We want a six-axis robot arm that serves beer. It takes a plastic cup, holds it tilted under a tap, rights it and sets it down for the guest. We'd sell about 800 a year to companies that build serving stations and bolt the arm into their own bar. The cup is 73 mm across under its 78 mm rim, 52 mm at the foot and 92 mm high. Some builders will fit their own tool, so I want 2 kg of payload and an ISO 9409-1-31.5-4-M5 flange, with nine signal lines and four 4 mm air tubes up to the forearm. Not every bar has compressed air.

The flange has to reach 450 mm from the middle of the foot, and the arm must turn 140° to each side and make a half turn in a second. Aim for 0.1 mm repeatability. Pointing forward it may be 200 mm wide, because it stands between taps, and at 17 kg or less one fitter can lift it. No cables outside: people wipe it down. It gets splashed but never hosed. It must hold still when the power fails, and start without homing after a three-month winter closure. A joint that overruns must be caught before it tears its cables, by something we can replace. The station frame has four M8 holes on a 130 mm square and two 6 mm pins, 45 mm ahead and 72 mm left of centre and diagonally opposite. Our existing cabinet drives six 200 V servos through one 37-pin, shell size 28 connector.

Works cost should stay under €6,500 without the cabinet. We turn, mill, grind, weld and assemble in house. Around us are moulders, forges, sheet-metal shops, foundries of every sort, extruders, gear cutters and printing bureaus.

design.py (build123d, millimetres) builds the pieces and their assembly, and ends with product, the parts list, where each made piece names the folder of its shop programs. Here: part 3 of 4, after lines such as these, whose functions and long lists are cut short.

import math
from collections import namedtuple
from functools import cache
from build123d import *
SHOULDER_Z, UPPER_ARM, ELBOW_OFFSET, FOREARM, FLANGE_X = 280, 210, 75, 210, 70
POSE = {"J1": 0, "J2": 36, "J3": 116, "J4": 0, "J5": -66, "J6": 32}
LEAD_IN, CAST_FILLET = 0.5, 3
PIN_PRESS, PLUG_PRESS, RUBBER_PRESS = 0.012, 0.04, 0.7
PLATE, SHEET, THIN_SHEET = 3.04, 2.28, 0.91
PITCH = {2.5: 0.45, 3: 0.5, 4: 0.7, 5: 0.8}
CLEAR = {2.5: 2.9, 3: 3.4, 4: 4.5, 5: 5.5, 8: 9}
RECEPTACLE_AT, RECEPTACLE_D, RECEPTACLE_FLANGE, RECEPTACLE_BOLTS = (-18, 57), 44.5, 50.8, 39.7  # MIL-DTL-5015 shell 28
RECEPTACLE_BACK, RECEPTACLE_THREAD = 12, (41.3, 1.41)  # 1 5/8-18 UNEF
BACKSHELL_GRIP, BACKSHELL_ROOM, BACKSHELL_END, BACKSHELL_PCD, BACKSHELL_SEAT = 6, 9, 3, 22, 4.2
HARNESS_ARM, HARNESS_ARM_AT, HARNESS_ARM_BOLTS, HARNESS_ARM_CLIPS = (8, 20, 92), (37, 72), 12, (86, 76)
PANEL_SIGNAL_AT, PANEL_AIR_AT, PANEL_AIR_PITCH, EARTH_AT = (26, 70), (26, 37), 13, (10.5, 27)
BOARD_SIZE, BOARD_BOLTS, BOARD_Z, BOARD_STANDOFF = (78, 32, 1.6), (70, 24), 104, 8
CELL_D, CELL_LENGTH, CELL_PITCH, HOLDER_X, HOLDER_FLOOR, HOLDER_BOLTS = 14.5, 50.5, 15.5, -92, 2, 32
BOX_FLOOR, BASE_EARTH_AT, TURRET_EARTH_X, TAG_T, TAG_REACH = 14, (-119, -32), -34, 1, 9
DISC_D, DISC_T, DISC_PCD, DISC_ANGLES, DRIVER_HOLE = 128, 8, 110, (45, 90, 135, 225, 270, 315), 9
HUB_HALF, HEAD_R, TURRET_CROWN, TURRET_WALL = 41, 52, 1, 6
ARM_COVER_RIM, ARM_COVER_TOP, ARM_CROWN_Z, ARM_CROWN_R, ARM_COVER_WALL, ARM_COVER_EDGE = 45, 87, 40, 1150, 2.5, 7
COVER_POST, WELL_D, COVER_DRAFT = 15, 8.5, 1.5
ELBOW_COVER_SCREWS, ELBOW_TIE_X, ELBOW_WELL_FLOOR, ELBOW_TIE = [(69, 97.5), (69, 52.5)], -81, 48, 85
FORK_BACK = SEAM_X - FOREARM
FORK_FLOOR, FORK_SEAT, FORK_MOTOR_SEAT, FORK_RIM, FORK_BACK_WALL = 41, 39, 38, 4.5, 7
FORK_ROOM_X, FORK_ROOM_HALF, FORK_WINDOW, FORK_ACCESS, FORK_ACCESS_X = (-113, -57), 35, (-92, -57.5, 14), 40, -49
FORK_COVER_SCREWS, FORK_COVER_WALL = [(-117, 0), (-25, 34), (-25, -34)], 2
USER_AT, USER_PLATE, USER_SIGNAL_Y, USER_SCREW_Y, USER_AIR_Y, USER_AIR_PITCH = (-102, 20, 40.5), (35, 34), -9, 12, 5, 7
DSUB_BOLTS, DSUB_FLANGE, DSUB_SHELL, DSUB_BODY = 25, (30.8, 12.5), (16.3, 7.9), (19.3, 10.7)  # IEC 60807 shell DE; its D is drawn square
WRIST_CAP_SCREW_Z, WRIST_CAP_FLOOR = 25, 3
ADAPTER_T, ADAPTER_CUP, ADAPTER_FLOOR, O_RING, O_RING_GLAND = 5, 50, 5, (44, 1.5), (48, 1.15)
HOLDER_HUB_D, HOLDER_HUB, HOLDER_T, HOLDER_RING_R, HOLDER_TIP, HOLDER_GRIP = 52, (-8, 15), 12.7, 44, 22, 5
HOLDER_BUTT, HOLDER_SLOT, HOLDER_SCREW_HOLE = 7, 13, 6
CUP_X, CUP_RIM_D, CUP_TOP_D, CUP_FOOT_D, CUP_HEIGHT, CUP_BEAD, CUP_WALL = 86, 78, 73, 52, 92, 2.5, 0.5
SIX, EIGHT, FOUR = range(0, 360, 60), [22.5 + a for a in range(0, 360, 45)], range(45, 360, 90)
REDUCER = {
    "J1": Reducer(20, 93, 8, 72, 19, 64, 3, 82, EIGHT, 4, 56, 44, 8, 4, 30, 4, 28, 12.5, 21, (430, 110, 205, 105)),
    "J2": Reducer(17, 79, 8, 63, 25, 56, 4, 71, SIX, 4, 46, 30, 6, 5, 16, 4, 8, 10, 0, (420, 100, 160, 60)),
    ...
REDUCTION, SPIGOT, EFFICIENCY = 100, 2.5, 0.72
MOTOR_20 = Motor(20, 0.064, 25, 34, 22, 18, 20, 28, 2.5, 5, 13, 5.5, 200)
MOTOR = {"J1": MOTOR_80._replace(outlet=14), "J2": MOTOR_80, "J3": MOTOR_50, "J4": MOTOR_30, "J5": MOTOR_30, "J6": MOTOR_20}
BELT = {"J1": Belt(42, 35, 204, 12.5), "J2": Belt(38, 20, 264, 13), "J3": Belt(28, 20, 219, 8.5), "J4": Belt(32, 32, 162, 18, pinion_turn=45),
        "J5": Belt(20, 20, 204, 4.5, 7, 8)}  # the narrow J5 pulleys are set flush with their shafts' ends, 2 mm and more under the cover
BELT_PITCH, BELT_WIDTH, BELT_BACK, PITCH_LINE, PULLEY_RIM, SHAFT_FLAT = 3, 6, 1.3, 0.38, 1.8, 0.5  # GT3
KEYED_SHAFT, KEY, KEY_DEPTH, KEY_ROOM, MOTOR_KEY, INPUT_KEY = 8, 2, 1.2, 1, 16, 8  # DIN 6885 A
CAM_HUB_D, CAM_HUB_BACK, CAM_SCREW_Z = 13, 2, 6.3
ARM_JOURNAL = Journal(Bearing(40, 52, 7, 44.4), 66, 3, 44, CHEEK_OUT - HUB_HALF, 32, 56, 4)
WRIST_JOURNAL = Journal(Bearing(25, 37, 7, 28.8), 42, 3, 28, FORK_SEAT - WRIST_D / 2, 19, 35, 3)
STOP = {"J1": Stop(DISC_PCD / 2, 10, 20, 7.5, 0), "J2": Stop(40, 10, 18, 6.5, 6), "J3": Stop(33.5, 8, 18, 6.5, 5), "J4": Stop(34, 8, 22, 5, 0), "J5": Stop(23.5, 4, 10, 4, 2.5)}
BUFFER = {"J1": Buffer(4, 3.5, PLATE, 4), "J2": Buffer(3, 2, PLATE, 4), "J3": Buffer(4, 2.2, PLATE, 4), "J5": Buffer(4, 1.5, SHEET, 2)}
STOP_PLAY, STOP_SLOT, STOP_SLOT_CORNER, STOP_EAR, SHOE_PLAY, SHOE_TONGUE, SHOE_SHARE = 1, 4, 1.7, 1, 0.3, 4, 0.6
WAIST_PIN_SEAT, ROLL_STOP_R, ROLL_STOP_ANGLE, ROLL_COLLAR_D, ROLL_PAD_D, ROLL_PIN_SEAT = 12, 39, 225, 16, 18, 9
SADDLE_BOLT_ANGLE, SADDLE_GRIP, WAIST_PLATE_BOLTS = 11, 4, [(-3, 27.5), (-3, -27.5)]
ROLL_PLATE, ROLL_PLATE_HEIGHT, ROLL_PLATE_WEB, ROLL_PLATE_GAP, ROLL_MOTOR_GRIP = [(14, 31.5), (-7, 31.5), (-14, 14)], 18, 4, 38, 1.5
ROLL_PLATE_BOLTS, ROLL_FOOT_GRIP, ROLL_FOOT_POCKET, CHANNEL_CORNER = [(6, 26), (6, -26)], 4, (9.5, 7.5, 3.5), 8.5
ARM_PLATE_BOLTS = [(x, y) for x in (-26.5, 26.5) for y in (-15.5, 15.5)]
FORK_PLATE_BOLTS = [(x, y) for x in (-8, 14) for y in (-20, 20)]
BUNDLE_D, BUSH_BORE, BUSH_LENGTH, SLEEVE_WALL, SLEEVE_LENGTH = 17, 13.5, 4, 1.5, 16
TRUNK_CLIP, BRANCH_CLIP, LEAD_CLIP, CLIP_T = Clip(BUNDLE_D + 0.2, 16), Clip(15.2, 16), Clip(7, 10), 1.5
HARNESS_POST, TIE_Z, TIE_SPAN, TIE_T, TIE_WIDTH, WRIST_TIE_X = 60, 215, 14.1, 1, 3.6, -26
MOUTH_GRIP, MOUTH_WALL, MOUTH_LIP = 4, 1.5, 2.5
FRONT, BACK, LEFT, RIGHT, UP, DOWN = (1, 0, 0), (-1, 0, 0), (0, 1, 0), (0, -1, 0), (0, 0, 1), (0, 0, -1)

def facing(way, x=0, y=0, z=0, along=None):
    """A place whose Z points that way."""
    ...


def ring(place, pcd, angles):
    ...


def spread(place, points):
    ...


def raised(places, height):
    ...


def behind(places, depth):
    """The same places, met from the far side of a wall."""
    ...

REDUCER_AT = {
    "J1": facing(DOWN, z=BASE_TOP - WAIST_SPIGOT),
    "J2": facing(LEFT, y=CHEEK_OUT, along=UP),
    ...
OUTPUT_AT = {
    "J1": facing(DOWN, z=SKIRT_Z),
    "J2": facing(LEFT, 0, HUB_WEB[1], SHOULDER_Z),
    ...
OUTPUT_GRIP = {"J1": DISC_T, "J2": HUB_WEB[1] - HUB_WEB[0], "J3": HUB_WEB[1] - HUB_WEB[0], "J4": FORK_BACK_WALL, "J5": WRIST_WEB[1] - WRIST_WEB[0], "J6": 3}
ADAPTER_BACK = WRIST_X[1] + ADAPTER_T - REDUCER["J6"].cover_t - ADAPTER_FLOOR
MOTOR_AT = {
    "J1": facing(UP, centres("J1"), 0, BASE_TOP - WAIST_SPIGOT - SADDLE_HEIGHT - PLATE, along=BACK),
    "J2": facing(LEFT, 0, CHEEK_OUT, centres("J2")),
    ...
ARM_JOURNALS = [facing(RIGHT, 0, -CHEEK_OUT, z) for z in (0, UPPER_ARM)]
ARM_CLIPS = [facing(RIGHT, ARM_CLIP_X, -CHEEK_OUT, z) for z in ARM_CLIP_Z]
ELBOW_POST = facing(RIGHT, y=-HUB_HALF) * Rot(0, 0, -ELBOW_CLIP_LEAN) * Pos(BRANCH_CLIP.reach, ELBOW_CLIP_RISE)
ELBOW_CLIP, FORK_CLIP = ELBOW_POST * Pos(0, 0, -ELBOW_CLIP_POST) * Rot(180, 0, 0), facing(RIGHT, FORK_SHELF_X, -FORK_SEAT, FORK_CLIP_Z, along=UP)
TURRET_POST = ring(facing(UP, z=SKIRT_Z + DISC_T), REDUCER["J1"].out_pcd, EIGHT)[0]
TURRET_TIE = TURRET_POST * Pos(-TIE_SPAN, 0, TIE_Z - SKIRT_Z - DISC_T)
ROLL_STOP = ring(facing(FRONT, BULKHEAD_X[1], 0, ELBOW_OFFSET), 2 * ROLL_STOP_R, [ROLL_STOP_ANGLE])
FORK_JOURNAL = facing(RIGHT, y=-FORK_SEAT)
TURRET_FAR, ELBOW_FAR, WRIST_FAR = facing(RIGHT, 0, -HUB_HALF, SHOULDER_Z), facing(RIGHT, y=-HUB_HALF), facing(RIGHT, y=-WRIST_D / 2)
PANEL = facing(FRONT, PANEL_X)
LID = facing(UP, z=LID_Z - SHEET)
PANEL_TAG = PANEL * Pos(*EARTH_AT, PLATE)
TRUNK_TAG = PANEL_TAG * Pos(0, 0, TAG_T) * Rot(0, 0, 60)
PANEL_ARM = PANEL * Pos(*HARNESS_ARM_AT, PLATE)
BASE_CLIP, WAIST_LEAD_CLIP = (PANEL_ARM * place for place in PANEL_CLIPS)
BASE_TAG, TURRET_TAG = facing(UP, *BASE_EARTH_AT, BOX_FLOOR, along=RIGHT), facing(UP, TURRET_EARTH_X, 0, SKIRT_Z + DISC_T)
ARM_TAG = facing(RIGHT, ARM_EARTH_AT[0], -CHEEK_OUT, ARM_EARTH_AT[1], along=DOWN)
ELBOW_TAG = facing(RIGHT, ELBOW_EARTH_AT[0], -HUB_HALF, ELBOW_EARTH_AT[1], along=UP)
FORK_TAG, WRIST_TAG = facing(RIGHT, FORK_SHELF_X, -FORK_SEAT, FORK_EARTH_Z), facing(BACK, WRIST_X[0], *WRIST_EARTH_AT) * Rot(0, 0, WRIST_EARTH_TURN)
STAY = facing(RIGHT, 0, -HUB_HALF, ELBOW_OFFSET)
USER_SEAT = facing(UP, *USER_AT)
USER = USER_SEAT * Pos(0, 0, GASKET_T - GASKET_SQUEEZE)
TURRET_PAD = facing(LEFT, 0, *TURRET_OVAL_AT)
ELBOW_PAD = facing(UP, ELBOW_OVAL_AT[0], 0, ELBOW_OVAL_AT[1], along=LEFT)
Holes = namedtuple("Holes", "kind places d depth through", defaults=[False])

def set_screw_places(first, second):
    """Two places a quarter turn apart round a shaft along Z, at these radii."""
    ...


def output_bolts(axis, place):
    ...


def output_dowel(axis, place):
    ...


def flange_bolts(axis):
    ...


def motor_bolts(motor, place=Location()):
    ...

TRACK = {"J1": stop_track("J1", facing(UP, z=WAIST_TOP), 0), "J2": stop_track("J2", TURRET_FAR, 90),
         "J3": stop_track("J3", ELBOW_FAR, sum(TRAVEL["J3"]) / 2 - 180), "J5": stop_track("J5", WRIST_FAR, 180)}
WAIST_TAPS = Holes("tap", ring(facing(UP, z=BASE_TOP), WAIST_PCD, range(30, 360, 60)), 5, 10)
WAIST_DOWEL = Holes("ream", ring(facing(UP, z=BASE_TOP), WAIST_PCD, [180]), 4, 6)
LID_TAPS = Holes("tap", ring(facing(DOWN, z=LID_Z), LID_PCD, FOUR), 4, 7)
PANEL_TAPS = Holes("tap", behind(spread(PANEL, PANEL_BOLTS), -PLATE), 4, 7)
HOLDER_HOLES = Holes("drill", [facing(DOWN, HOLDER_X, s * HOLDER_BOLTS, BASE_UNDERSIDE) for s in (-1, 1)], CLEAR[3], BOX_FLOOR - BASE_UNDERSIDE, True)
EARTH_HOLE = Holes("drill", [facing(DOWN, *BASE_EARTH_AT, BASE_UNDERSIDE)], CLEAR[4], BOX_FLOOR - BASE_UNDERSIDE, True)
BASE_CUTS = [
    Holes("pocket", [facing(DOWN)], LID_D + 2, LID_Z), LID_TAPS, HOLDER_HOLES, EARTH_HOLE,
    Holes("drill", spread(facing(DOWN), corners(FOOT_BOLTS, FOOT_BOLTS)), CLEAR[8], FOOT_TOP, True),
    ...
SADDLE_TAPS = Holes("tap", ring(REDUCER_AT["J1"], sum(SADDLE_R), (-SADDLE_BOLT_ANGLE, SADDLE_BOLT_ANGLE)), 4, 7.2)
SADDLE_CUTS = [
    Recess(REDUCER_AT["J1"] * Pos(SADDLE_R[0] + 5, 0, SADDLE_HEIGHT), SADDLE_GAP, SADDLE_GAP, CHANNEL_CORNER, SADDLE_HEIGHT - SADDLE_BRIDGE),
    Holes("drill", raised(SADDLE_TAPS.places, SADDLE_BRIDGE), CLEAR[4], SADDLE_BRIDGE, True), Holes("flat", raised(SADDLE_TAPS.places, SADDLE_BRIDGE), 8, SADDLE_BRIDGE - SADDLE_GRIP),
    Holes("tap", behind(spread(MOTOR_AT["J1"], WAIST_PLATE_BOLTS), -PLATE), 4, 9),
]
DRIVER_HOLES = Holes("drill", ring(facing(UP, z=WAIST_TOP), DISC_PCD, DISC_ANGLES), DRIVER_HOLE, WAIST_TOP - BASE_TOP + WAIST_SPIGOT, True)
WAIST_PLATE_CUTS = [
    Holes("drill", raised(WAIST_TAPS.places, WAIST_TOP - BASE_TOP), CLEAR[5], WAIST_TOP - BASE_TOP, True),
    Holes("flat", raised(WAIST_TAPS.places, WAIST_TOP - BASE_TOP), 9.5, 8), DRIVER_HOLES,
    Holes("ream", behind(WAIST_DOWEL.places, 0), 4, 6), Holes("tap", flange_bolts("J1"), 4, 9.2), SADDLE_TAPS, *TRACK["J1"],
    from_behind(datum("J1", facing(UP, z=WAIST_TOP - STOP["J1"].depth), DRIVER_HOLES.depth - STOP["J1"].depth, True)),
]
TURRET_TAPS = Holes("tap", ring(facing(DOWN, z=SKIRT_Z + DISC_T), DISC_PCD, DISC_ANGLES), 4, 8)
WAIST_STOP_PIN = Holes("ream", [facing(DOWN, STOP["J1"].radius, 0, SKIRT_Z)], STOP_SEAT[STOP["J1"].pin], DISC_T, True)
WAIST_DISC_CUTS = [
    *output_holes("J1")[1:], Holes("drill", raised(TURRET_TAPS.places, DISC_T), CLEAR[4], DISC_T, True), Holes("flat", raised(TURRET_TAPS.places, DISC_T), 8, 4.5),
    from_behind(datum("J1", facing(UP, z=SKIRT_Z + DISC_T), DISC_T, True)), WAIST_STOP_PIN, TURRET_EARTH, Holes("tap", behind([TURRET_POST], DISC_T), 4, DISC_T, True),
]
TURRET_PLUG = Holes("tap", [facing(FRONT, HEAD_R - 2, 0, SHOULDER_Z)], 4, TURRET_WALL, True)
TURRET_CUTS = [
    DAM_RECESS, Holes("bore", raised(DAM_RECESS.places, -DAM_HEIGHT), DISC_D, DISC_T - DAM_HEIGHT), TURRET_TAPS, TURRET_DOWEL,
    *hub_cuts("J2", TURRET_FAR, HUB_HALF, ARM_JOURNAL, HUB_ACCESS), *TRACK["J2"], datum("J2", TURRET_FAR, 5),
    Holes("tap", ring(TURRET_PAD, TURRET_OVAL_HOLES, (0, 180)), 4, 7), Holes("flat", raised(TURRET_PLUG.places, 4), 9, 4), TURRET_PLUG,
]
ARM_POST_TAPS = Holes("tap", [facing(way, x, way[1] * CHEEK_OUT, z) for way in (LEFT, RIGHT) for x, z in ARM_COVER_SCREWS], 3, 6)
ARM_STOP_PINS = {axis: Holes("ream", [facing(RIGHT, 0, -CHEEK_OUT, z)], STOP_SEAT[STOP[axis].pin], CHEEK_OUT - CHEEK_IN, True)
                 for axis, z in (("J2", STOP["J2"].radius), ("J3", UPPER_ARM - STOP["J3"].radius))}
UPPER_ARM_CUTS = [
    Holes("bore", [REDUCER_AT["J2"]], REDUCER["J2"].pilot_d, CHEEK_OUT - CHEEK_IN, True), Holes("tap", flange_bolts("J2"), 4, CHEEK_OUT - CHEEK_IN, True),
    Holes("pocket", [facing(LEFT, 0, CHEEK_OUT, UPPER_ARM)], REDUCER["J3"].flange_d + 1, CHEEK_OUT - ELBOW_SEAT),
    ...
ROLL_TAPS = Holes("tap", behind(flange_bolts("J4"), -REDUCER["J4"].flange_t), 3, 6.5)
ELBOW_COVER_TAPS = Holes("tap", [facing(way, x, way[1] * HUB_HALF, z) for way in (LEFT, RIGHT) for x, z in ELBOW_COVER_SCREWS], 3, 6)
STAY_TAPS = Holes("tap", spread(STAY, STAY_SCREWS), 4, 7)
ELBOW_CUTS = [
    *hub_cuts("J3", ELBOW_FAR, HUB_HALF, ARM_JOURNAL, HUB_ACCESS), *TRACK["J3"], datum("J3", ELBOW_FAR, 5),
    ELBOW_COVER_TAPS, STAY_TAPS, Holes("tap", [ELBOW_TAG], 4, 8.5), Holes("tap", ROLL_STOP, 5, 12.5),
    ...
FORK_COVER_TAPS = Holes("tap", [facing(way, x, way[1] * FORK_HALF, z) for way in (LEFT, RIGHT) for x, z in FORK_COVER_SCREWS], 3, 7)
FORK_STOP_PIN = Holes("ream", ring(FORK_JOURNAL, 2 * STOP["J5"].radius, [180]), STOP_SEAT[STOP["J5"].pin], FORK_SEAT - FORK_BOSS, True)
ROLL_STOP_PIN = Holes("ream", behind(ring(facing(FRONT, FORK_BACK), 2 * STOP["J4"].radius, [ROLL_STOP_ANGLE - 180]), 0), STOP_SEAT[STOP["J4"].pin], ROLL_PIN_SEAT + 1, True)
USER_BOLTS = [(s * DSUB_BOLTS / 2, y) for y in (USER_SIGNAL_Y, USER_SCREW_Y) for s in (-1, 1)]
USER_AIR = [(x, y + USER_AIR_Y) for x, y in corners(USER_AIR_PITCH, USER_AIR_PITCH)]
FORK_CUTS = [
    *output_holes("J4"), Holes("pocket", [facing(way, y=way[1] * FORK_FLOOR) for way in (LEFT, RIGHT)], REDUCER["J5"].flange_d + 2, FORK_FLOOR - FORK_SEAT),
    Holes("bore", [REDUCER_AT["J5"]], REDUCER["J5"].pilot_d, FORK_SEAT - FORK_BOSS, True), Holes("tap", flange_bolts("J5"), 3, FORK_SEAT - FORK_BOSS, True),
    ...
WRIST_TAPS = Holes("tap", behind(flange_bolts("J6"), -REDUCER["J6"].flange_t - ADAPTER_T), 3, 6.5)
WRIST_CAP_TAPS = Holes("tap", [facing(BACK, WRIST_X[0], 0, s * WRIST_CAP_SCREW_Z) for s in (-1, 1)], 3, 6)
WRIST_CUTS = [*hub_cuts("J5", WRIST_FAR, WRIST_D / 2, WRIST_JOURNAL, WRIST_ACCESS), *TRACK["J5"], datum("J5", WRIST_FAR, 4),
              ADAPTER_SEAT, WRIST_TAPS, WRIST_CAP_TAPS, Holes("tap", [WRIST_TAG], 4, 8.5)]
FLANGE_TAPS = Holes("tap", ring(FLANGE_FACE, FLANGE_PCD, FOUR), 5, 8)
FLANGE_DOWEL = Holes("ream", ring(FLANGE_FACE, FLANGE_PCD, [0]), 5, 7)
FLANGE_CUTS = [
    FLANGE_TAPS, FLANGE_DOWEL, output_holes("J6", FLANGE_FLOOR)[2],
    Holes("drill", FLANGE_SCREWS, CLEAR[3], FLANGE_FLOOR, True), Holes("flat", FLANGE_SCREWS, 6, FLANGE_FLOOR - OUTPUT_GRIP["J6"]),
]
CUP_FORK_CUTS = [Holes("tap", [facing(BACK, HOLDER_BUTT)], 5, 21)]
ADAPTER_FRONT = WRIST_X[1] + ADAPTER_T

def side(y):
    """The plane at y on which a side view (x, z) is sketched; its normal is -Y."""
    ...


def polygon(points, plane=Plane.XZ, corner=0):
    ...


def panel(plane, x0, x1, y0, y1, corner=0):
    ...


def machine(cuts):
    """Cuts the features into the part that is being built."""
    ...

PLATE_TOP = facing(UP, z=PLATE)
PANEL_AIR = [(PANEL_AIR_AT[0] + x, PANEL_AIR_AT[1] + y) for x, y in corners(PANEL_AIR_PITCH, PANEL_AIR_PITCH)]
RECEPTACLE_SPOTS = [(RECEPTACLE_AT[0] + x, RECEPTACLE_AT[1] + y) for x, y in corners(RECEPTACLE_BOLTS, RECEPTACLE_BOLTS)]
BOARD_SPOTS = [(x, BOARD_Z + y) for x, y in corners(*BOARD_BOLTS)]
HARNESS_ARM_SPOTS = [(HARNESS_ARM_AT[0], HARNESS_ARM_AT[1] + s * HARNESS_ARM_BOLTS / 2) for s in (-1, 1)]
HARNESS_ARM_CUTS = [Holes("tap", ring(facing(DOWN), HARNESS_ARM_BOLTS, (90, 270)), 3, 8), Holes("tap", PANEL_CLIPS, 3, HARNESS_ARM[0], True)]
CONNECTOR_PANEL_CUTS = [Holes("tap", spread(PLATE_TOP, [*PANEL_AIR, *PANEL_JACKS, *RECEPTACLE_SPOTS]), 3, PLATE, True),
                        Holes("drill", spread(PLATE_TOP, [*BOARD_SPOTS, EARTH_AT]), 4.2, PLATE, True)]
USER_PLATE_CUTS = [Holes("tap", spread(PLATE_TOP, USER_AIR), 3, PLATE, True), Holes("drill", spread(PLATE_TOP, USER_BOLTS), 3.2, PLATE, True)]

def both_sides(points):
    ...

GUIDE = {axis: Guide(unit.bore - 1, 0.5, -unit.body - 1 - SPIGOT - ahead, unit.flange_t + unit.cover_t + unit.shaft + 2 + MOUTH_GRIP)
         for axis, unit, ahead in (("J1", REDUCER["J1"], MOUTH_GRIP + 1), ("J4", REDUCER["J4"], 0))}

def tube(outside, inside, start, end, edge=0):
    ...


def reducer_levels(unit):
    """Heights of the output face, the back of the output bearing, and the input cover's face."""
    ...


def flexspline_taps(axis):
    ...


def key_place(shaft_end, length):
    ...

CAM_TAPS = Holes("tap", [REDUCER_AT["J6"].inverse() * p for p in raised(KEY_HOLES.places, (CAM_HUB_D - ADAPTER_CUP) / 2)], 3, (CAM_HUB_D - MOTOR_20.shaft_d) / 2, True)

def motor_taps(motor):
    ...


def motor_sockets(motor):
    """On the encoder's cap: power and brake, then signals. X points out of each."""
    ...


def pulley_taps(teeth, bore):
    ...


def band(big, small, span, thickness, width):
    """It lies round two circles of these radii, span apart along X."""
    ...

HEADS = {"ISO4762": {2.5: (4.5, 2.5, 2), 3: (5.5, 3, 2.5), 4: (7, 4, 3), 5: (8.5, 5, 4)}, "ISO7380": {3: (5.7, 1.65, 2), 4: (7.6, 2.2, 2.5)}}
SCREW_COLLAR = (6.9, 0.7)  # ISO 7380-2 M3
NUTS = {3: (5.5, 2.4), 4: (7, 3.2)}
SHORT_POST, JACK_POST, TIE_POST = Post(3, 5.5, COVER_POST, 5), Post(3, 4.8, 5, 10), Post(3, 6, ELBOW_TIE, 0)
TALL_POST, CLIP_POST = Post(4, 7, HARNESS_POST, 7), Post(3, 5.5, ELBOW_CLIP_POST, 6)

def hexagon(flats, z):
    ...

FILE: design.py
@cache
def make_screw(size):
    standard, thread = size.split(" M")
    d, length = map(float, thread.split("x"))
    across, high, key = HEADS[standard][d] if standard in HEADS else (d, 0, d / 2)
    with BuildPart() as screw:
        with BuildSketch(Plane.XZ):
            with BuildLine():
                Polyline((0, high), (0, -length), (0.38 * d, -length), (d / 2, 0.12 * d - length), (d / 2, 0))
                if standard == "ISO4762":
                    Polyline((d / 2, 0), (across / 2, 0), (across / 2, 0.9 * high), (0.45 * across, high), (0, high))
                elif standard == "ISO7380":
                    Polyline((d / 2, 0), (across / 2, 0), (across / 2, 0.15 * high))
                    RadiusArc((across / 2, 0.15 * high), (0.23 * across, high), -0.6 * across)
                    Line((0.23 * across, high), (0, high))
                else:
                    Line((d / 2, 0), (0, 0))
            make_face()
        revolve(axis=Axis.Z)
        extrude(hexagon(key, high), -d / 2, mode=Mode.SUBTRACT)
    return screw.part


@cache
def make_cover_screw(length):
    with BuildPart() as screw:
        add(make_screw(f"ISO7380 M3x{length}"))
        add(tube(SCREW_COLLAR[0], CLEAR[3], 0, SCREW_COLLAR[1]))
    return screw.part


@cache
def make_nut(d):
    flats, high = NUTS[d]
    with BuildPart() as nut:
        extrude(hexagon(flats, 0), high)
        Hole(d / 2)
    return nut.part


@cache
def make_pin(d, length):
    return tube(d + PIN_PRESS, 0, 0, length, d / 10)  # ISO 2338 m6


@cache
def make_stop_pin(stop):
    """A pin that can't be driven out from behind has a thread for a puller."""
    with BuildPart() as pin:
        add(make_pin(stop.pin, stop.length))
        if stop.pull:
            with Locations((0, 0, stop.length)):
                Hole(stop.pull / 2, 1.5 * stop.pull)
    return pin.part


@cache
def make_stop_collar():
    return tube(ROLL_COLLAR_D, 5.3, 0, STOP["J4"].depth, 0.3)


@cache
def make_stop_ring():
    return tube(ROLL_PAD_D, HEADS["ISO4762"][5][0] - RUBBER_PRESS, 0, STOP["J4"].depth, LEAD_IN)


@cache
def make_hole_plug():
    with BuildPart() as plug:
        add(tube(DRIVER_HOLE + RUBBER_PRESS, 0, -8, 0, 1))
        add(tube(3.5, 0, -6, 0), mode=Mode.SUBTRACT)
    return plug.part


def post_taps(post):
    ends = [Pos(0, 0, post.length)] + [Rot(180, 0, 0)] * (not post.stud)
    return Holes("tap", ends, post.d, min(3 * post.d, post.length - 1), True)


@cache
def make_post(post):
    with BuildPart() as part:
        extrude(hexagon(post.flats, 0), post.length)
        if post.stud:
            add(tube(post.d, 0, -post.stud, 1, 0.3))
        machine([post_taps(post)])
    return part.part


@cache
def make_o_ring():
    with BuildPart() as seal:
        Torus(sum(O_RING) / 2, O_RING[1] / 2)
    return seal.part


@cache
def make_bore_cap():
    with BuildPart() as cap:
        add(tube(FORK_ACCESS + RUBBER_PRESS, 0, 0, 4, LEAD_IN))
        add(tube(FORK_ACCESS - 4, 0, 0, 2.5), mode=Mode.SUBTRACT)
    return cap.part


@cache
def make_receptacle():
    with BuildPart() as receptacle:
        with BuildSketch():
            RectangleRounded(RECEPTACLE_FLANGE, RECEPTACLE_FLANGE, 4)
            with GridLocations(RECEPTACLE_BOLTS, RECEPTACLE_BOLTS, 2, 2):
                Circle(CLEAR[3] / 2, mode=Mode.SUBTRACT)
        extrude(amount=3)
        add([tube(RECEPTACLE_D, 0, 1, 20, 0.8), tube(RECEPTACLE_THREAD[0], 0, -RECEPTACLE_BACK, 1, LEAD_IN)])
        with BuildSketch(Plane.XY.offset(20)):
            Circle(RECEPTACLE_D / 2 - 3)
            with Locations((0, RECEPTACLE_D / 2 - 3)):
                Rectangle(2.5, 3, mode=Mode.SUBTRACT)
            for radius, count in ((5, 7), (10, 13), (15, 17)):
                with PolarLocations(radius, count):
                    Circle(0.8, mode=Mode.SUBTRACT)
        extrude(amount=-12, mode=Mode.SUBTRACT)
        add(tube(34, 0, 15, 20), mode=Mode.SUBTRACT)
    return receptacle.part


@cache
def make_screen_backshell():  # without the contact springs in its seats
    """Each seat closes all round the folded-back braid of one cable."""
    with BuildPart() as shell:
        add(tube(RECEPTACLE_D, 0, -BACKSHELL_GRIP, BACKSHELL_ROOM + BACKSHELL_END, LEAD_IN))
        add([tube(RECEPTACLE_THREAD[0], 0, -BACKSHELL_GRIP, 0), tube(RECEPTACLE_THREAD[0] - 2.5, 0, 0, BACKSHELL_ROOM)], mode=Mode.SUBTRACT)
        with Locations(*ring(Location(), BACKSHELL_PCD, EIGHT)):
            Hole(BACKSHELL_SEAT / 2)
    return shell.part


@cache
def make_signal_socket():
    with BuildPart() as socket:
        with BuildSketch():
            RectangleRounded(*DSUB_FLANGE, 1.5)
            with GridLocations(DSUB_BOLTS, 0, 2, 1):
                Circle(1.6, mode=Mode.SUBTRACT)
        extrude(amount=1)
        for size, height in ((DSUB_SHELL, 7), (DSUB_BODY, -5)):
            with BuildSketch():
                RectangleRounded(*size, 2.5)
            extrude(amount=height)
    return socket.part


@cache
def make_dust_cap():
    with BuildPart() as cap:
        with BuildSketch(Plane.XY.offset(3)):
            RectangleRounded(DSUB_SHELL[0] + 2, DSUB_SHELL[1] + 2, 3)
        extrude(amount=6)
        with BuildSketch(Plane.XY.offset(3)):
            RectangleRounded(*[size - PLUG_PRESS for size in DSUB_SHELL], 2.5)
        extrude(amount=4, mode=Mode.SUBTRACT)
    return cap.part


@cache
def make_air_port():
    with BuildPart() as port:
        extrude(hexagon(5, 0), 3)
        add([tube(3, 0, -3, 0), tube(2.4, 0, -7, 7, 0.3)])  # barbs drawn plain
        add(tube(1.5, 0, -7, 7), mode=Mode.SUBTRACT)
    return port.part


@cache
def make_harness_clip(size):
    middle = (-size.reach, size.bore / 2 + CLIP_T)
    with BuildPart() as clip:
        with BuildSketch(Plane.XZ):
            with Locations(middle):
                Circle(size.bore / 2 + CLIP_T - 0.2)
            add(panel(Plane.XY, -size.reach, 5, 0, CLIP_T))
            with Locations(middle):
                Circle(size.bore / 2 - 0.1, mode=Mode.SUBTRACT)
        extrude(amount=4, both=True)
        machine([Holes("drill", [Pos(0, 0, CLIP_T)], CLEAR[3], CLIP_T, True)])
    return clip.part


@cache
def make_turret_tie():  # without its lock
    return band(TRUNK_CLIP.bore / 2 + SLEEVE_WALL, TALL_POST.flats / math.sqrt(3), TIE_SPAN, TIE_T, TIE_WIDTH)


@cache
def make_wrist_tie():  # without its lock
    """It binds the two leads to the flank of the J6 motor, ahead of their plugs."""
    half = MOTOR_20.size / 2
    inside = polygon(both_sides([(-half, half), (half, half), (half + 5, half - 5.5)]), Plane.XY, 1.5)
    with BuildPart() as tie:
        with BuildSketch():
            add(inside)
            offset(amount=TIE_T)
            add(inside, mode=Mode.SUBTRACT)
        extrude(amount=TIE_WIDTH / 2, both=True)
    return tie.part


@cache
def make_guide_mouth(guide):
    """Its round lip covers the sawn end of a cable guide."""
    with BuildPart() as mouth:
        add(tube(guide.d + 2 * MOUTH_WALL, guide.d - 2 * guide.wall - 0.2, -MOUTH_GRIP, MOUTH_LIP))
        fillet(mouth.edges().group_by(Axis.Z)[-1].sort_by(SortBy.RADIUS)[0], MOUTH_WALL)
        add(tube(guide.d - 2 * PLUG_PRESS, 0, -MOUTH_GRIP, 0), mode=Mode.SUBTRACT)
    return mouth.part


@cache
def make_harness_sleeve():
    """It keeps the lines off the corners of the turret's post."""
    return tube(TRUNK_CLIP.bore + 2 * SLEEVE_WALL, TRUNK_CLIP.bore, -SLEEVE_LENGTH / 2, SLEEVE_LENGTH / 2)


@cache
def make_fork_bush():
    return tube(REDUCER["J4"].spigot_d + RUBBER_PRESS, BUSH_BORE, 0, BUSH_LENGTH, LEAD_IN)


@cache
def make_earth_tag():
    with BuildPart() as tag:
        with BuildSketch():
            Circle(4)
            Rectangle(5, TAG_REACH + 2, align=(Align.CENTER, Align.MIN))
            Circle(2.15, mode=Mode.SUBTRACT)
        extrude(amount=TAG_T)
    return tag.part


@cache
def make_cell_holder():  # without its spring contacts
    with BuildPart() as holder:
        Box(3 * CELL_PITCH + 2, CELL_LENGTH + 4, HOLDER_FLOOR + 0.65 * CELL_D, align=(Align.CENTER, Align.CENTER, Align.MIN))
        with BuildSketch():
            SlotCenterToCenter(2 * HOLDER_BOLTS, 8, 90)
            with GridLocations(0, 2 * HOLDER_BOLTS, 1, 2):
                Circle(CLEAR[3] / 2, mode=Mode.SUBTRACT)
        extrude(amount=HOLDER_FLOOR)
        with BuildSketch(side(0)):
            with Locations(*[(k * CELL_PITCH, HOLDER_FLOOR + CELL_D / 2) for k in (-1, 0, 1)]):
                Circle(CELL_D / 2)
        extrude(amount=CELL_LENGTH / 2, both=True, mode=Mode.SUBTRACT)
    return holder.part


@cache
def make_cell():
    with BuildPart() as cell:
        add([tube(CELL_D, 0, 0, CELL_LENGTH - 1.2, LEAD_IN), tube(5.1, 0, 1, CELL_LENGTH)])
    return cell.part


# ---------------------------------------------------------------- where every copy sits
LINKS = ["base", "turret", "upper arm", "elbow", "fork", "wrist", "tool"]
FRAME = {"base": Rot(0, 0, 180)}
FRAME["turret"] = FRAME["base"] * Rot(0, 0, POSE["J1"])
FRAME["upper arm"] = FRAME["turret"] * Pos(0, 0, SHOULDER_Z) * Rot(0, POSE["J2"], 0)
FRAME["elbow"] = FRAME["upper arm"] * Pos(0, 0, UPPER_ARM) * Rot(0, POSE["J3"] - 90, 0)
FRAME["fork"] = FRAME["elbow"] * Pos(FOREARM, 0, ELBOW_OFFSET) * Rot(POSE["J4"], 0, 0)
FRAME["wrist"] = FRAME["fork"] * Rot(0, POSE["J5"], 0)
FRAME["tool"] = FRAME["wrist"] * Pos(FLANGE_X, 0, 0) * Rot(POSE["J6"], 0, 0)
CARRIER = {"J1": "base", "J2": "upper arm", "J3": "upper arm", "J4": "elbow", "J5": "fork", "J6": "wrist"}
DRIVEN = {"J1": "turret", "J2": "turret", "J3": "elbow", "J4": "fork", "J5": "wrist", "J6": "tool"}
WHITE_PAINT, WHITE_PLASTIC = "#e8e6df paint", "#e8e6df plastic"
PIECES, COPIES, JOINS = {}, {}, []


def threads(cuts):
    return [{"male": False, "d": cut.d, "pitch": PITCH[cut.d], "from": place.position, "to": (place * Pos(0, 0, -cut.depth)).position}
            for cut in cuts if isinstance(cut, Holes) and cut.kind == "tap" for place in cut.places]


def stud(d, length):
    return [{"male": True, "d": d, "pitch": PITCH[d], "from": [0, 0, 0], "to": [0, 0, -length]}] if length else []

def enter(name, entry, link, places, body=None):
    """Lists a piece with copies on a link, and gives the copies' names."""
    PIECES[name] = entry
    names = []
    for place in places:
        names.append(f"{name}-{len(where(name)) + 1}")
        COPIES[names[-1]] = (body or link, FRAME[link] * place)
    return names


def where(name):
    return [place for copy, (_, place) in COPIES.items() if copy.rpartition("-")[0] == name]


def made(name, material, finish, link, places=(Location(),), cuts=()):
    return enter(name, {"folder": name.lower().replace(" ", "_"), "material": material, "finish": finish, "threads": threads(cuts)}, link, places)


def bought(name, what, link, places, body=None, **more):
    return enter(name, {"bought": what, **more}, link, places, body)


def way_of(link, way):
    return (FRAME[link] * Pos(*way)).position - FRAME[link].position


def axis_of(place):
    return Plane(place).z_dir


def put(copies, way=None, travel=40):
    """A step of the order; without a way, the copies come in along their own axis."""
    return {"put": copies, "from": axis_of(COPIES[copies[0]][1]) if way is None else way, "travel": travel}


def aside(name, steps, way, travel, **more):
    steps[0] = {"put": steps[0]["put"]}
    return [{"group": name, "steps": steps}, {"put": ["@" + name], **(more or {"from": way, "travel": travel})}]


def join(copies, other, how):
    JOINS.extend([copy, other[0], how] for copy in copies)
    return copies


def screws(size, link, places, grip=0, travel=25):
    """Cap screws are class 10.9 and button screws A2; all but the earth screws are set with a medium thread locker, as are the set screws. It has cured before any cover goes on."""
    kind, finish = {"ISO4762": ("Cap screw", "zinc steel"), "ISO7380": ("Button screw", "stainless steel")}[size.split()[0]]
    return put(bought(f"{kind} {size.split()[1]}", size, link, raised(places, grip), finish=finish), travel=travel)


def cover_screws(length, link, places, grip):
    """Liquid locker cracks ABS: these go in dry and lock by a nylon patch. Seated with 0.2 N m over the patch's drag, a collar bears with 12 MPa."""
    what = f"button head screw with collar ISO 7380-2 M3 x {length}, A2, with a polyamide locking patch DIN 267-28"
    return put(bought(f"Cover screw M3x{length}", what, link, raised(places, grip), finish="stainless steel", material="stainless steel 304", threads=stud(3, length)), travel=25)


def nuts(d, link, places):
    return put(bought(f"Nut M{d}", f"ISO4032 M{d}", link, places), travel=8)


def earth_tag(link, place):
    return put(bought("Earth tag", "toothed ring terminal M4 for the earth wire", link, [place], finish="brass", material="brass"), travel=8)


def pins(d, length, link, places, into):
    return join(bought(f"Dowel {d}x{length}", f"ISO2338 {d}x{length}", link, places), into, "press")


def posts(name, post, link, places):
    what = f"hexagon spacer M{post.d} x {post.length}, {'male' if post.stud else 'female'}-female"
    return put(bought(name, what, link, places, finish="zinc steel", material="steel", threads=threads([post_taps(post)]) + stud(post.d, post.stud)), travel=15)


def stop_pin(axis, link, hole, depth, into):
    """Its far end lies that deep below the hole's mouth."""
    stop = STOP[axis]
    form = f"pull dowel DIN 7979 D with an M{stop.pull} thread" if stop.pull else "dowel pin ISO 8734"
    pin = bought(f"Stop pin {stop.pin}x{stop.length}", f"hardened {form}, {stop.pin} m6 x {stop.length}", link, raised(hole.places, -depth), finish="steel", material="bearing steel 100Cr6")
    return put(join(pin, into, "press"), travel=25)


def stop_ends(axis, name, link, on):
    """Their ears lock shoe and pad in the slot, and the next link shuts them in; a dab of glue keeps them there until it does."""
    floors = [slot.place * Pos(-STOP_SLOT / 2, 0, -slot.depth) for slot in TRACK[axis][1:]]
    shoes = made(f"Stop shoe {STOP[axis].pin} mm", "steel DC01", "zinc steel", link, floors)
    pads = made(f"{name} stop pad", "rubber", "black rubber", link, raised(floors, BUFFER[axis].shoe_t))  # cast urethane of 95 Shore A
    return [put(join(shoes, on, "glue"), travel=10), put(join(pads, on, "glue"), travel=10)]


def roll_stop():
    """A steel collar on the bulkhead, and a pad round the head of its screw; the fork's pin meets them from either side."""
    stop = STOP["J4"]
    collar = bought("Stop collar", f"hardened spacer M5, {ROLL_COLLAR_D} x {stop.depth}", "elbow", ROLL_STOP, finish="blackened steel", material="steel C45")
    screw = screws("ISO4762 M5x16", "elbow", ROLL_STOP, stop.depth)
    pad = bought("Stop ring", f"urethane bumper sleeve {ROLL_PAD_D} x 8 x {stop.depth}, 90 Shore A", "elbow", raised(ROLL_STOP, stop.depth), finish="black rubber", material="rubber")
    return [put(collar, travel=10), screw, put(join(pad, screw["put"], "press"), travel=10)]


def earthed(link, place):
    return [earth_tag(link, place), screws("ISO7380 M4x8", link, [place], TAG_T)]


def clips(name, size, link, places):
    return [put(bought(name, f"nylon P-clip {size.bore:.0f} mm", link, places, finish="black plastic", material="PA6"), travel=15), screws("ISO7380 M3x6", link, places, CLIP_T, 15)]


def cable_tie(name, link, place, on):
    return {"put": join(bought(name, f"nylon cable tie {TIE_WIDTH} x 150", link, [place], finish="black plastic", material="PA6"), on, "tie"), "in_place": "tied"}


def air_ports(link, places):
    return put(bought("Air port", "barbed bulkhead nipple M3 for 4 x 2 mm tube", link, places, finish="nickel", material="brass", threads=stud(3, 3)), travel=12)


def signal_socket(link, place):
    socket = bought("Signal socket", "D-sub socket DE-9, with removable crimp contacts", link, [place], finish="nickel", grams=6)
    cap = bought("Dust cap", "dust cap for D-sub DE-9", link, [place], finish="#a3202a plastic", material="LDPE")
    return [put(socket, travel=15), posts("Jack post", JACK_POST, link, [p * Rot(0, 0, 30) for p in ring(place * Pos(0, 0, 1), DSUB_BOLTS, (0, 180))]), put(join(cap, socket, "press"), travel=10)]


def reducer_part(axis, name, link, place, grams, body=None, **more):
    unit = REDUCER[axis]
    what = f"{axis} {'hollow ' * bool(unit.bore)}strain wave reducer unit, size {unit.size}, {REDUCTION}:1, with crossed-roller bearing and lip seal"
    return bought(f"{axis} {name}", what, link, [place], body, **{"grams": grams, "material": "alloy steel 42CrMo4", "finish": "blackened steel" if axis == "J6" else "steel", **more})


def reducer(axis, way=1):
    """The unit with its dowel and cable guide, pushed into its seat from the input side (1) or the output side (-1)."""
    unit, link, place = REDUCER[axis], CARRIER[axis], REDUCER_AT[axis]
    output = OUTPUT_AT[axis] * Pos(0, 0, unit.body + 1)
    flexspline = reducer_part(axis, "flexspline", DRIVEN[axis], output, unit.grams[2], threads=threads([flexspline_taps(axis)]))
    back = reducer_part(axis, "circular spline", link, place, unit.grams[0])
    front = [*flexspline, *reducer_part(axis, "output bearing", link, place, unit.grams[1]), *reducer_part(axis, "lip seal", link, place, 2, material="rubber NBR", finish="black rubber")]
    along = axis_of(FRAME[link] * place)
    dowel = put(pins(unit.dowel, 2 * unit.dowel + 2, DRIVEN[axis], raised(output_dowel(axis, OUTPUT_AT[axis]), -unit.dowel - 1), flexspline), -along, 15)
    # The dowel is pressed in with an anvil in the open cup, so the output bearing takes no force; the supplier does this before closing a sealed unit.
    if unit.shaft:
        back += reducer_part(axis, "wave generator", link, place, unit.grams[3], f"{axis} input")
        steps = [put(front), dowel, put(back, along)]
    else:
        steps = [put(back + front), dowel]
    if unit.bore:
        name, ends = "Waist" if axis == "J1" else "Roll", [facing(UP, z=GUIDE[axis].end), facing(DOWN, z=GUIDE[axis].start)]
        guide = made(f"{name} cable guide", "stainless steel 304", "stainless steel", DRIVEN[axis], [output])
        steps.append(put(join(guide, flexspline, "glue"), -along, 70))
        for end in ends if axis == "J1" else ends[:1]:  # the fork's bush covers the other end at J4
            mouth = bought(f"{name} guide mouth", f"push-on nylon end bush for {GUIDE[axis].d} mm conduit", DRIVEN[axis], [output * end], finish="black plastic", material="PA6")
            steps.append(put(join(mouth, guide, "press"), travel=10))
    return aside(f"{axis} reducer", steps, way * along, 60)


def flange_screws(axis, length):
    return screws(f"ISO4762 M{REDUCER[axis].screw}x{length}", CARRIER[axis], flange_bolts(axis), REDUCER[axis].flange_t)


def output_screws(axis, length, travel):
    return screws(f"ISO4762 M{REDUCER[axis].out_screw}x{length}", DRIVEN[axis], behind(output_bolts(axis, OUTPUT_AT[axis]), OUTPUT_GRIP[axis]), travel=travel)


def set_screws(link, place, shaft_d, body):
    """One on the shaft's flat, one on its key or second flat; both end below a belt's teeth."""
    on_flat, on_key = (shaft_d / 2 - SHAFT_FLAT, 4), (shaft_d / 2 - KEY_DEPTH + KEY, 3)
    seats = (on_flat, on_key if shaft_d == KEYED_SHAFT else on_flat)
    return [put(bought(f"Set screw M3x{length}", f"ISO4026 M3x{length}", link, [place * head], body), travel=16)
            for (_, length), head in zip(seats, set_screw_places(*map(sum, seats)))]


def shaft_key(axis, shaft_d, place, shaft_end, length, body):
    if shaft_d != KEYED_SHAFT:
        return []
    return [put(bought(f"Key {KEY}x{length}", f"parallel key DIN 6885 A {KEY} x {KEY} x {length}", CARRIER[axis], [place * key_place(shaft_end, length)], body, finish="steel", material="steel C45"), travel=5)]


def pulley(axis, teeth, bore, place, body, flanged):
    form = "flanged" if flanged else "plain"
    wheel = bought(f"Pulley {teeth}T bore {bore}" + " plain" * (not flanged), f"{form} timing pulley GT3, {teeth} teeth, 6 mm belt, bore {bore}", CARRIER[axis], [place], body,
                   material="aluminium 6061-T6", finish="aluminium", threads=threads([pulley_taps(teeth, bore)]))
    WHEELS[body] = wheel[0]
    return [put(wheel, travel=20), *set_screws(CARRIER[axis], place, bore, body)]


def belt_middle(axis):
    return REDUCER_AT[axis] * Pos(0, 0, BELT[axis].height + BELT[axis].wheel_width / 2)


def servo(axis, mount, grip, turn=0):
    """The motor, built up on the bench with its mount; thermal paste lies in every joint between its flange and the link."""
    motor, link, place = MOTOR[axis], CARRIER[axis], MOTOR_AT[axis]
    what = f"AC servo motor 200 V {motor.watts} W, {motor.torque} N m, {motor.size} mm flange, with shaft seal, 24 V brake and 17-bit absolute encoder for an RS-485 bus, address 1 to 8"
    stator = bought(f"Stator {motor.watts} W", what, link, [place], grams=round(0.45 * motor.grams), finish="black paint", threads=threads([motor_taps(motor)]))
    rotor = bought(f"Rotor {motor.watts} W", what, link, [place * Rot(0, 0, turn)], f"{axis} rotor", grams=round(0.2 * motor.grams), finish="steel")
    brake = bought(f"Brake {motor.watts} W", what, link, [place], grams=round(0.27 * motor.grams), finish="steel")
    encoder = bought(f"Encoder {motor.watts} W" + " side outlet" * (axis == "J1"), what, link, [place], grams=round(0.08 * motor.grams), finish="dark grey plastic")
    ENCODERS[axis] = encoder
    SERVOS[axis] = stator + rotor
    size = "ISO4762 M4x10" if motor.screw == 4 else "ISO4762 M2.5x6"
    return [put(stator + rotor + brake + encoder), put(mount, axis_of(FRAME[link] * place)), screws(size, link, motor_bolts(motor, place), grip)]


def plugs(axis):
    """The two ends of the harness, pushed on with the motor in place; they also latch"""
    link, kinds = CARRIER[axis], (("Motor plug", "keyed 7-way cable plug, one way for the screen, 250 V 3 A", "black plastic"),
                                  ("Encoder plug", "keyed 6-way signal plug, one way for the screen, 30 V 1 A", "white plastic"))
    return [put(join(bought(name, what, link, [MOTOR_AT[axis] * socket], finish=finish, grams=2), ENCODERS[axis], "press"), Plane(FRAME[link] * MOTOR_AT[axis] * socket).x_dir, 10)
            for (name, what, finish), socket in zip(kinds, motor_sockets(MOTOR[axis]))]


def belt_drive(axis, plate_name, seats, screw, metal=("steel DC01", "zinc steel"), grip=SHEET):
    """The reducer's pulley; then the motor comes in on its plate, with the belt hanging on its own pulley."""
    belt, link, unit, shaft = BELT[axis], CARRIER[axis], REDUCER[axis], MOTOR_AT[axis] * Rot(0, 0, BELT[axis].pinion_turn)
    height = (shaft.inverse() * belt_middle(axis)).position.Z
    steps = shaft_key(axis, unit.shaft_d, REDUCER_AT[axis], reducer_levels(unit)[2] + unit.shaft, INPUT_KEY, f"{axis} input")
    steps += pulley(axis, belt.wheel, unit.shaft_d, belt_middle(axis), f"{axis} input", False)
    motor = servo(axis, made(plate_name, *metal, link, [MOTOR_AT[axis]]), grip, belt.pinion_turn)
    motor += shaft_key(axis, MOTOR[axis].shaft_d, shaft, MOTOR[axis].shaft, MOTOR_KEY, f"{axis} rotor")
    motor += pulley(axis, belt.pinion, MOTOR[axis].shaft_d, shaft * Pos(0, 0, height), f"{axis} rotor", True)
    motor.append({"put": bought(f"{axis} belt", f"timing belt {belt.length}-GT3-6", link, [belt_middle(axis)], finish="black rubber", material="rubber CR"), "in_place": "threaded"})
    return [*steps, *aside(f"{axis} motor", motor, axis_of(FRAME[link] * REDUCER_AT[axis]), 110), screws(screw, link, [MOTOR_AT[axis] * seat for seat in seats])]


def far_bearing(size, journal, far, hub_link, hub, cheek_link, place):
    """The outer ring is pressed into the hub with retaining compound, the inner ring turns with the cheek's journal."""
    bearing = journal.bearing
    what, more = ("BEARING 6805", {}) if size == 6805 else ("deep groove ball bearing 6808-2RS C3, 40 x 52 x 7", {"finish": "steel", "material": "bearing steel 100Cr6", "grams": 16})
    outer = bought(f"Bearing {size} outer ring", what, hub_link, raised([far], -bearing.width), **more)
    inner = bought(f"Bearing {size} inner ring", what, cheek_link, raised([place], -journal.pilot - bearing.width), **more)
    return put(join(outer, hub, "press") + inner, travel=15)


def far_journal(name, journal, link, place, bearing_step, screw):
    """The journal slides into the inner ring with a releasable retaining compound, so the reducer's bearing alone sets the hub's place."""
    part = made(name, "aluminium 7075-T6", "aluminium", link, [place])
    return [put(join(part, bearing_step["put"][1:], "glue")), screws(screw, link, ring(place, journal.pcd, FOUR), journal.flange_t)]


WHEELS, SERVOS, ENCODERS = {}, {}, {}
ALUMINIUM_SHEET, ALUMINIUM_BAR = ("aluminium 5052-H32", "aluminium"), ("aluminium 6061-T6", "aluminium")


def waist_steps():
    base = made("Base", "aluminium A356", WHITE_PAINT, "base", cuts=BASE_CUTS)
    plate = made("Waist plate", "aluminium 6061-T6", WHITE_PAINT, "base", cuts=WAIST_PLATE_CUTS)
    drive = [put(plate), *stop_ends("J1", "Waist", "base", plate), *reducer("J1"), flange_screws("J1", 16),
             put(made("Waist motor saddle", *ALUMINIUM_BAR, "base", cuts=SADDLE_CUTS), DOWN), screws("ISO4762 M4x10", "base", SADDLE_TAPS.places, SADDLE_GRIP),
             *belt_drive("J1", "Waist motor plate", spread(facing(DOWN), WAIST_PLATE_BOLTS), "ISO4762 M4x10", ALUMINIUM_SHEET, PLATE)]
    disc = made("Waist disc", "aluminium 6061-T6", "aluminium", "turret", cuts=WAIST_DISC_CUTS)
    pinned = [put(disc), *earthed("turret", TURRET_TAG), stop_pin("J1", "turret", WAIST_STOP_PIN, WAIST_PIN_SEAT, disc)]
    post = posts("Harness post", TALL_POST, "turret", [TURRET_POST])
    sleeve = bought("Harness sleeve", f"slit rubber sleeve, bore {BUNDLE_D}, {SLEEVE_LENGTH} long", "turret", [TURRET_TIE], finish="black rubber", material="rubber NBR")
    tie = cable_tie("Turret tie", "turret", TURRET_TIE, post["put"])
    join(tie["put"], sleeve, "tie")
    stoppers = bought("Hole plug", f"blanking plug for a {DRIVER_HOLE} mm hole", "base", behind(DRIVER_HOLES.places, DRIVER_HOLES.depth), finish="black rubber", material="rubber NBR")
    return [{"put": base}, put(pins(4, 10, "base", raised(WAIST_DOWEL.places, -5.5), base)),
            *aside("waist drive", drive, None, None, path=[way_of("base", p) for p in ((0, 0, 12.5), (-8, 0, 0), (0, 0, 140))]),
            screws("ISO4762 M5x12", "base", WAIST_TAPS.places, 4), *aside("waist disc", pinned, UP, 20), output_screws("J1", 16, 25), post, put(sleeve), tie,
            put(made("Turret", "aluminium A356", WHITE_PAINT, "turret", cuts=TURRET_CUTS)), screws("ISO4762 M4x10", "turret", TURRET_TAPS.places, DISC_T - 4.5, 170),
            put(join(stoppers, plate, "press"), travel=150), *plugs("J1"), screws("ISO7380 M4x6", "turret", TURRET_PLUG.places),
            put(join(made("Turret oval", "stainless steel 304", "stainless steel", "turret", [TURRET_PAD]), ["Turret-1"], "glue"), travel=10)]


def arm_steps():
    link, up = "upper arm", way_of("upper arm", UP)
    housing = made("Elbow housing", "aluminium A356", WHITE_PAINT, "elbow", cuts=ELBOW_CUTS)
    shoulder = far_bearing(6808, ARM_JOURNAL, TURRET_FAR, "turret", ["Turret-1"], link, ARM_JOURNALS[0])
    elbow = far_bearing(6808, ARM_JOURNAL, ELBOW_FAR, "elbow", housing, link, ARM_JOURNALS[1])
    arm = made("Upper arm", "aluminium A356", WHITE_PAINT, link, cuts=UPPER_ARM_CUTS)
    stop_pins = [stop_pin(axis, link, hole, STOP[axis].length, arm) for axis, hole in ARM_STOP_PINS.items()]
    plate = ("Arm motor plate", spread(PLATE_TOP, ARM_PLATE_BOLTS), "ISO4762 M3x8", ALUMINIUM_SHEET, PLATE)
    return [shoulder, *stop_ends("J2", "Shoulder", "turret", ["Turret-1"]), put(arm, up, 120), *reducer("J2"), flange_screws("J2", 16), output_screws("J2", 16, 90),
            *far_journal("Arm journal", ARM_JOURNAL, link, ARM_JOURNALS[0], shoulder, "ISO4762 M4x10"),
            *aside("elbow", [put(housing), elbow, *stop_ends("J3", "Elbow", "elbow", housing)], up, 120), *reducer("J3"), flange_screws("J3", 10), output_screws("J3", 16, 90),
            *stop_pins, *far_journal("Arm journal", ARM_JOURNAL, link, ARM_JOURNALS[1], elbow, "ISO4762 M4x10"),
            *belt_drive("J2", *plate), *belt_drive("J3", *plate), *plugs("J2"), *plugs("J3"), *earthed(link, ARM_TAG),
            *clips("Harness clip", TRUNK_CLIP, link, ARM_CLIPS[:1]), *clips("Branch clip", BRANCH_CLIP, link, ARM_CLIPS[1:]),
            posts("Spacer post", SHORT_POST, link, ARM_POST_TAPS.places[:4]), posts("Spacer post", SHORT_POST, link, ARM_POST_TAPS.places[4:])]


def forearm_steps():
    front = way_of("fork", FRONT)
    fork = made("Fork", "aluminium A356", WHITE_PAINT, "fork", cuts=FORK_CUTS)
    cap = bought("Bore cap", "sealing end cap 40 x 4, NBR", "fork", [facing(FRONT, FORK_ROOM_X[1])], finish="black rubber", material="rubber NBR")
    bush = bought("Fork bush", f"slit cable bush {BUSH_BORE} x 20 x {BUSH_LENGTH}", "fork", [facing(FRONT, FORK_BACK + FORK_BACK_WALL - BUSH_LENGTH)], finish="black rubber", material="rubber NBR")
    stay = [put(made("Elbow stay", *ALUMINIUM_SHEET, "elbow", [STAY])), posts("Clip post", CLIP_POST, "elbow", behind([ELBOW_POST], 0)), nuts(3, "elbow", raised([ELBOW_POST], PLATE)),
            *clips("Branch clip", BRANCH_CLIP, "elbow", [ELBOW_CLIP])]
    return [*reducer("J4", -1), screws("ISO4762 M3x10", "elbow", ROLL_TAPS.places, REDUCER["J4"].flange_t),
            *belt_drive("J4", "Roll motor plate", spread(facing(DOWN, z=ROLL_PLATE_HEIGHT - ROLL_FOOT_GRIP), ROLL_PLATE_BOLTS), "ISO4762 M3x10", ALUMINIUM_BAR, ROLL_MOTOR_GRIP), *plugs("J4"), *roll_stop(),
            *aside("elbow stay", stay, None, None, path=[way_of("elbow", p) for p in ((0, 0, 8), (0, -70, 0))]), screws("ISO7380 M4x8", "elbow", STAY_TAPS.places, PLATE), *earthed("elbow", ELBOW_TAG),
            *aside("fork", [put(fork), stop_pin("J4", "fork", ROLL_STOP_PIN, ROLL_PIN_SEAT, fork)], front, 40),
            output_screws("J4", 12, 170), put(join(bush, fork, "glue"), travel=150), put(join(cap, fork, "press"), travel=100),
            put(made("User gasket", "rubber NBR", "black rubber", "fork", [USER_SEAT]), travel=10),
            put(made("User plate", "stainless steel 304", "stainless steel", "fork", [USER], USER_PLATE_CUTS)), screws("ISO4762 M3x10", "fork", spread(USER, USER_BOLTS[2:]), PLATE),
            air_ports("fork", spread(USER * PLATE_TOP, USER_AIR)), *signal_socket("fork", USER * Pos(0, USER_SIGNAL_Y, PLATE))]


def wrist_steps():
    front = way_of("wrist", FRONT)
    body = made("Wrist body", "aluminium A356", WHITE_PAINT, "wrist", cuts=WRIST_CUTS)
    bearing = far_bearing(6805, WRIST_JOURNAL, WRIST_FAR, "wrist", body, "fork", FORK_JOURNAL)
    adapter = made("Wrist adapter", "aluminium 6061-T6", "#4a4b4f anodised aluminium", "wrist")
    seal = bought("O ring", f"ORING {O_RING[0]}x{O_RING[1]}", "wrist", [facing(FRONT, ADAPTER_FRONT - O_RING_GLAND[1] / 2)])
    motor = servo("J6", adapter, ADAPTER_FLOOR - 3)
    cam = [put(reducer_part("J6", "wave generator", "wrist", REDUCER_AT["J6"], REDUCER["J6"].grams[3], "J6 rotor", threads=threads([CAM_TAPS]))),
           *set_screws("wrist", MOTOR_AT["J6"] * Pos(0, 0, CAM_SCREW_Z), MOTOR_20.shaft_d, "J6 rotor")]
    motor += aside("J6 input", cam, front, 15)  # its face is set flush with the shaft's end, and its screws are tightened through the adapter
    flange = made("Tool flange", "stainless steel 303", "stainless steel", "tool", cuts=FLANGE_CUTS)
    pinned = [put(flange), put(pins(5, 10, "tool", raised(FLANGE_DOWEL.places, -6), flange))]
    return [*aside("wrist body", [put(body), bearing, *stop_ends("J5", "Wrist", "wrist", body)], way_of("fork", FRONT), 100),
            *reducer("J5"), flange_screws("J5", 8), output_screws("J5", 10, 75), *far_journal("Wrist journal", WRIST_JOURNAL, "fork", FORK_JOURNAL, bearing, "ISO4762 M3x8"),
            stop_pin("J5", "fork", FORK_STOP_PIN, STOP["J5"].length, ["Fork-1"]),
            *belt_drive("J5", "Fork motor plate", spread(Pos(0, 0, SHEET), FORK_PLATE_BOLTS), "ISO4762 M3x6"), *plugs("J5"),
            *earthed("fork", FORK_TAG), *clips("Lead clip", LEAD_CLIP, "fork", [FORK_CLIP]),
            *earthed("wrist", WRIST_TAG), *aside("J6 motor", motor, front, 100), put(seal, travel=10), *reducer("J6", -1),
            screws("ISO4762 M3x16", "wrist", WRIST_TAPS.places, ADAPTER_T + REDUCER["J6"].flange_t),
            *plugs("J6"), cable_tie("Wrist tie", "wrist", MOTOR_AT["J6"] * Pos(0, 0, WRIST_TIE_X - ADAPTER_BACK), ENCODERS["J6"]),
            *aside("tool flange", pinned, front, 40), output_screws("J6", 8, 25)]

def wiring_steps():
    outside = PANEL * Rot(0, 180, 0)
    out, inward = axis_of(FRAME["base"] * outside), axis_of(FRAME["base"] * PANEL)
    plate = made("Connector panel", "steel DC01", "zinc steel", "base", [PANEL], CONNECTOR_PANEL_CUTS)
    thread = dict(zip(("d", "pitch"), RECEPTACLE_THREAD))
    receptacle = bought("Motor cable receptacle", "wall receptacle MIL-DTL-5015 28-21, 37 pins, 500 V 13 A", "base", behind(spread(PANEL, [RECEPTACLE_AT]), 0), finish="nickel", grams=85,
                        threads=[{"male": True, **thread, "from": [0, 0, -PLATE], "to": [0, 0, -RECEPTACLE_BACK]}])
    backshell = bought("Screen backshell", "EMC backshell for shell size 28, with screen contacts for 8 cables of 2.5 to 4 mm", "base", [PANEL * Pos(*RECEPTACLE_AT, RECEPTACLE_BACK)],
                       finish="nickel", material="aluminium 6061-T6", threads=[{"male": False, **thread, "from": [0, 0, -BACKSHELL_GRIP], "to": [0, 0, 0]}])
    arm = [put(made("Harness arm", *ALUMINIUM_BAR, "base", [PANEL_ARM], HARNESS_ARM_CUTS)), *clips("Harness clip", TRUNK_CLIP, "base", [BASE_CLIP]), *clips("Lead clip", LEAD_CLIP, "base", [WAIST_LEAD_CLIP])]
    back = [put(plate), put(join(bought("Board standoff", f"STANDOFF M3x{BOARD_STANDOFF}", "base", spread(PANEL, BOARD_SPOTS)), plate, "press"), out, 15),
            put(receptacle), screws("ISO7380 M3x6", "base", behind(spread(PANEL, RECEPTACLE_SPOTS), 0), 3), air_ports("base", behind(spread(PANEL, PANEL_AIR), 0)),
            *signal_socket("base", behind(spread(PANEL, [PANEL_SIGNAL_AT]), 0)[0] * Rot(0, 0, 90)),
            screws("ISO7380 M4x12", "base", behind([PANEL_TAG], PLATE)), earth_tag("base", PANEL_TAG), earth_tag("base", TRUNK_TAG), nuts(4, "base", raised([TRUNK_TAG], TAG_T)),
            put(made("Encoder board", "FR4", "green plastic", "base", [PANEL * Pos(0, BOARD_Z, BOARD_STANDOFF)]), inward),
            screws("ISO7380 M3x6", "base", spread(PANEL, BOARD_SPOTS), BOARD_STANDOFF + BOARD_SIZE[2]), put(backshell, travel=15),
            *aside("harness arm", arm, inward, 20), screws("ISO7380 M3x8", "base", behind(spread(PANEL, HARNESS_ARM_SPOTS), 0))]
    holder = bought("Cell holder", "holder for 3 AA cells, with a lead from each and a 4-way plug", "base", [Pos(HOLDER_X, 0, BOX_FLOOR)], finish="black plastic", material="PP", grams=14)
    cells = bought("Backup cell", "lithium cell ER14505, 3.6 V 2.4 Ah", "base",
                   [facing(LEFT, HOLDER_X + k * CELL_PITCH, -CELL_LENGTH / 2, BOX_FLOOR + HOLDER_FLOOR + CELL_D / 2) for k in (-1, 0, 1)], finish="#6a3d9a plastic", grams=18)
    return [screws("ISO7380 M4x12", "base", EARTH_HOLE.places), earth_tag("base", BASE_TAG), nuts(4, "base", raised([BASE_TAG], TAG_T)),
            put(holder, travel=20), screws("ISO7380 M3x12", "base", HOLDER_HOLES.places), nuts(3, "base", behind(HOLDER_HOLES.places, HOLDER_HOLES.depth + HOLDER_FLOOR)),
            {"put": join(cells, holder, "snap"), "path": [way_of("base", (0, 0, 30)), way_of("base", (-90, 0, 0))]},
            *aside("connector panel", back, out, HARNESS_ARM[2] + 3), screws("ISO7380 M4x8", "base", PANEL_TAPS.places, PLATE),
            put(made("Bottom lid", "steel DC01", "zinc steel", "base", [LID]), DOWN), screws("ISO7380 M4x8", "base", LID_TAPS.places, SHEET)]


def cover_steps():
    steps = []
    for k, hand, way in ((1, "Right", RIGHT), (0, "Left", LEFT)):
        out, tail = way_of("elbow", way), facing(way, ELBOW_TIE_X, way[1] * (HUB_HALF + PLATE), ELBOW_OFFSET)
        tie = [posts("Cover tie", TIE_POST, "elbow", behind([tail], PLATE))] if way == RIGHT else []
        steps += [put(made(f"{hand} elbow cover", "ABS", WHITE_PLASTIC, "elbow"), out, 110),
                  cover_screws(12, "elbow", ELBOW_COVER_TAPS.places[2 * k:2 * k + 2], ELBOW_WELL_FLOOR - HUB_HALF),
                  *tie, cover_screws(12 if tie else 8, "elbow", [tail], 2),
                  put(made(f"{hand} arm cover", "ABS", WHITE_PLASTIC, "upper arm"), out, 50),
                  cover_screws(8, "upper arm", ARM_POST_TAPS.places[4 * k:4 * k + 4], COVER_POST + ARM_COVER_WALL),
                  put(made("Fork cover", "ABS", WHITE_PLASTIC, "fork", [Rot(180 * k, 0, 0)]), way_of("fork", way)),
                  cover_screws(8, "fork", FORK_COVER_TAPS.places[3 * k:3 * k + 3], FORK_COVER_WALL + 1)]
    return [*steps, put(join(made("Elbow oval", "stainless steel 304", "stainless steel", "elbow", [ELBOW_PAD]), ["Elbow housing-1"], "glue"), travel=10),
            put(made("Wrist cap", "ABS", WHITE_PLASTIC, "wrist", [Rot(0, 0, 90)]), way_of("wrist", BACK), 60), cover_screws(8, "wrist", WRIST_CAP_TAPS.places, WRIST_CAP_FLOOR)]


def tool_steps():
    front = way_of("tool", FRONT)
    fork = made("Cup fork", "acetal (POM)", "black plastic", "tool", cuts=CUP_FORK_CUTS)
    holder = [put(made("Tool adapter", "aluminium 6061-T6", "#1c1c1e anodised aluminium", "tool")), put(fork, front), screws("ISO4762 M5x25", "tool", CUP_FORK_CUTS[0].places, HOLDER_BUTT)]
    cup = bought("Cup", "disposable beer cup", "tool", [Pos(CUP_X, 0, HOLDER_T / 2)], finish="clear", material="PP", grams=6, prop=True)
    return [*aside("cup holder", holder, front, 40),
            screws("ISO4762 M5x12", "tool", FLANGE_TAPS.places, HOLDER_GRIP), put(join(cup, fork, "rests"), travel=100)]
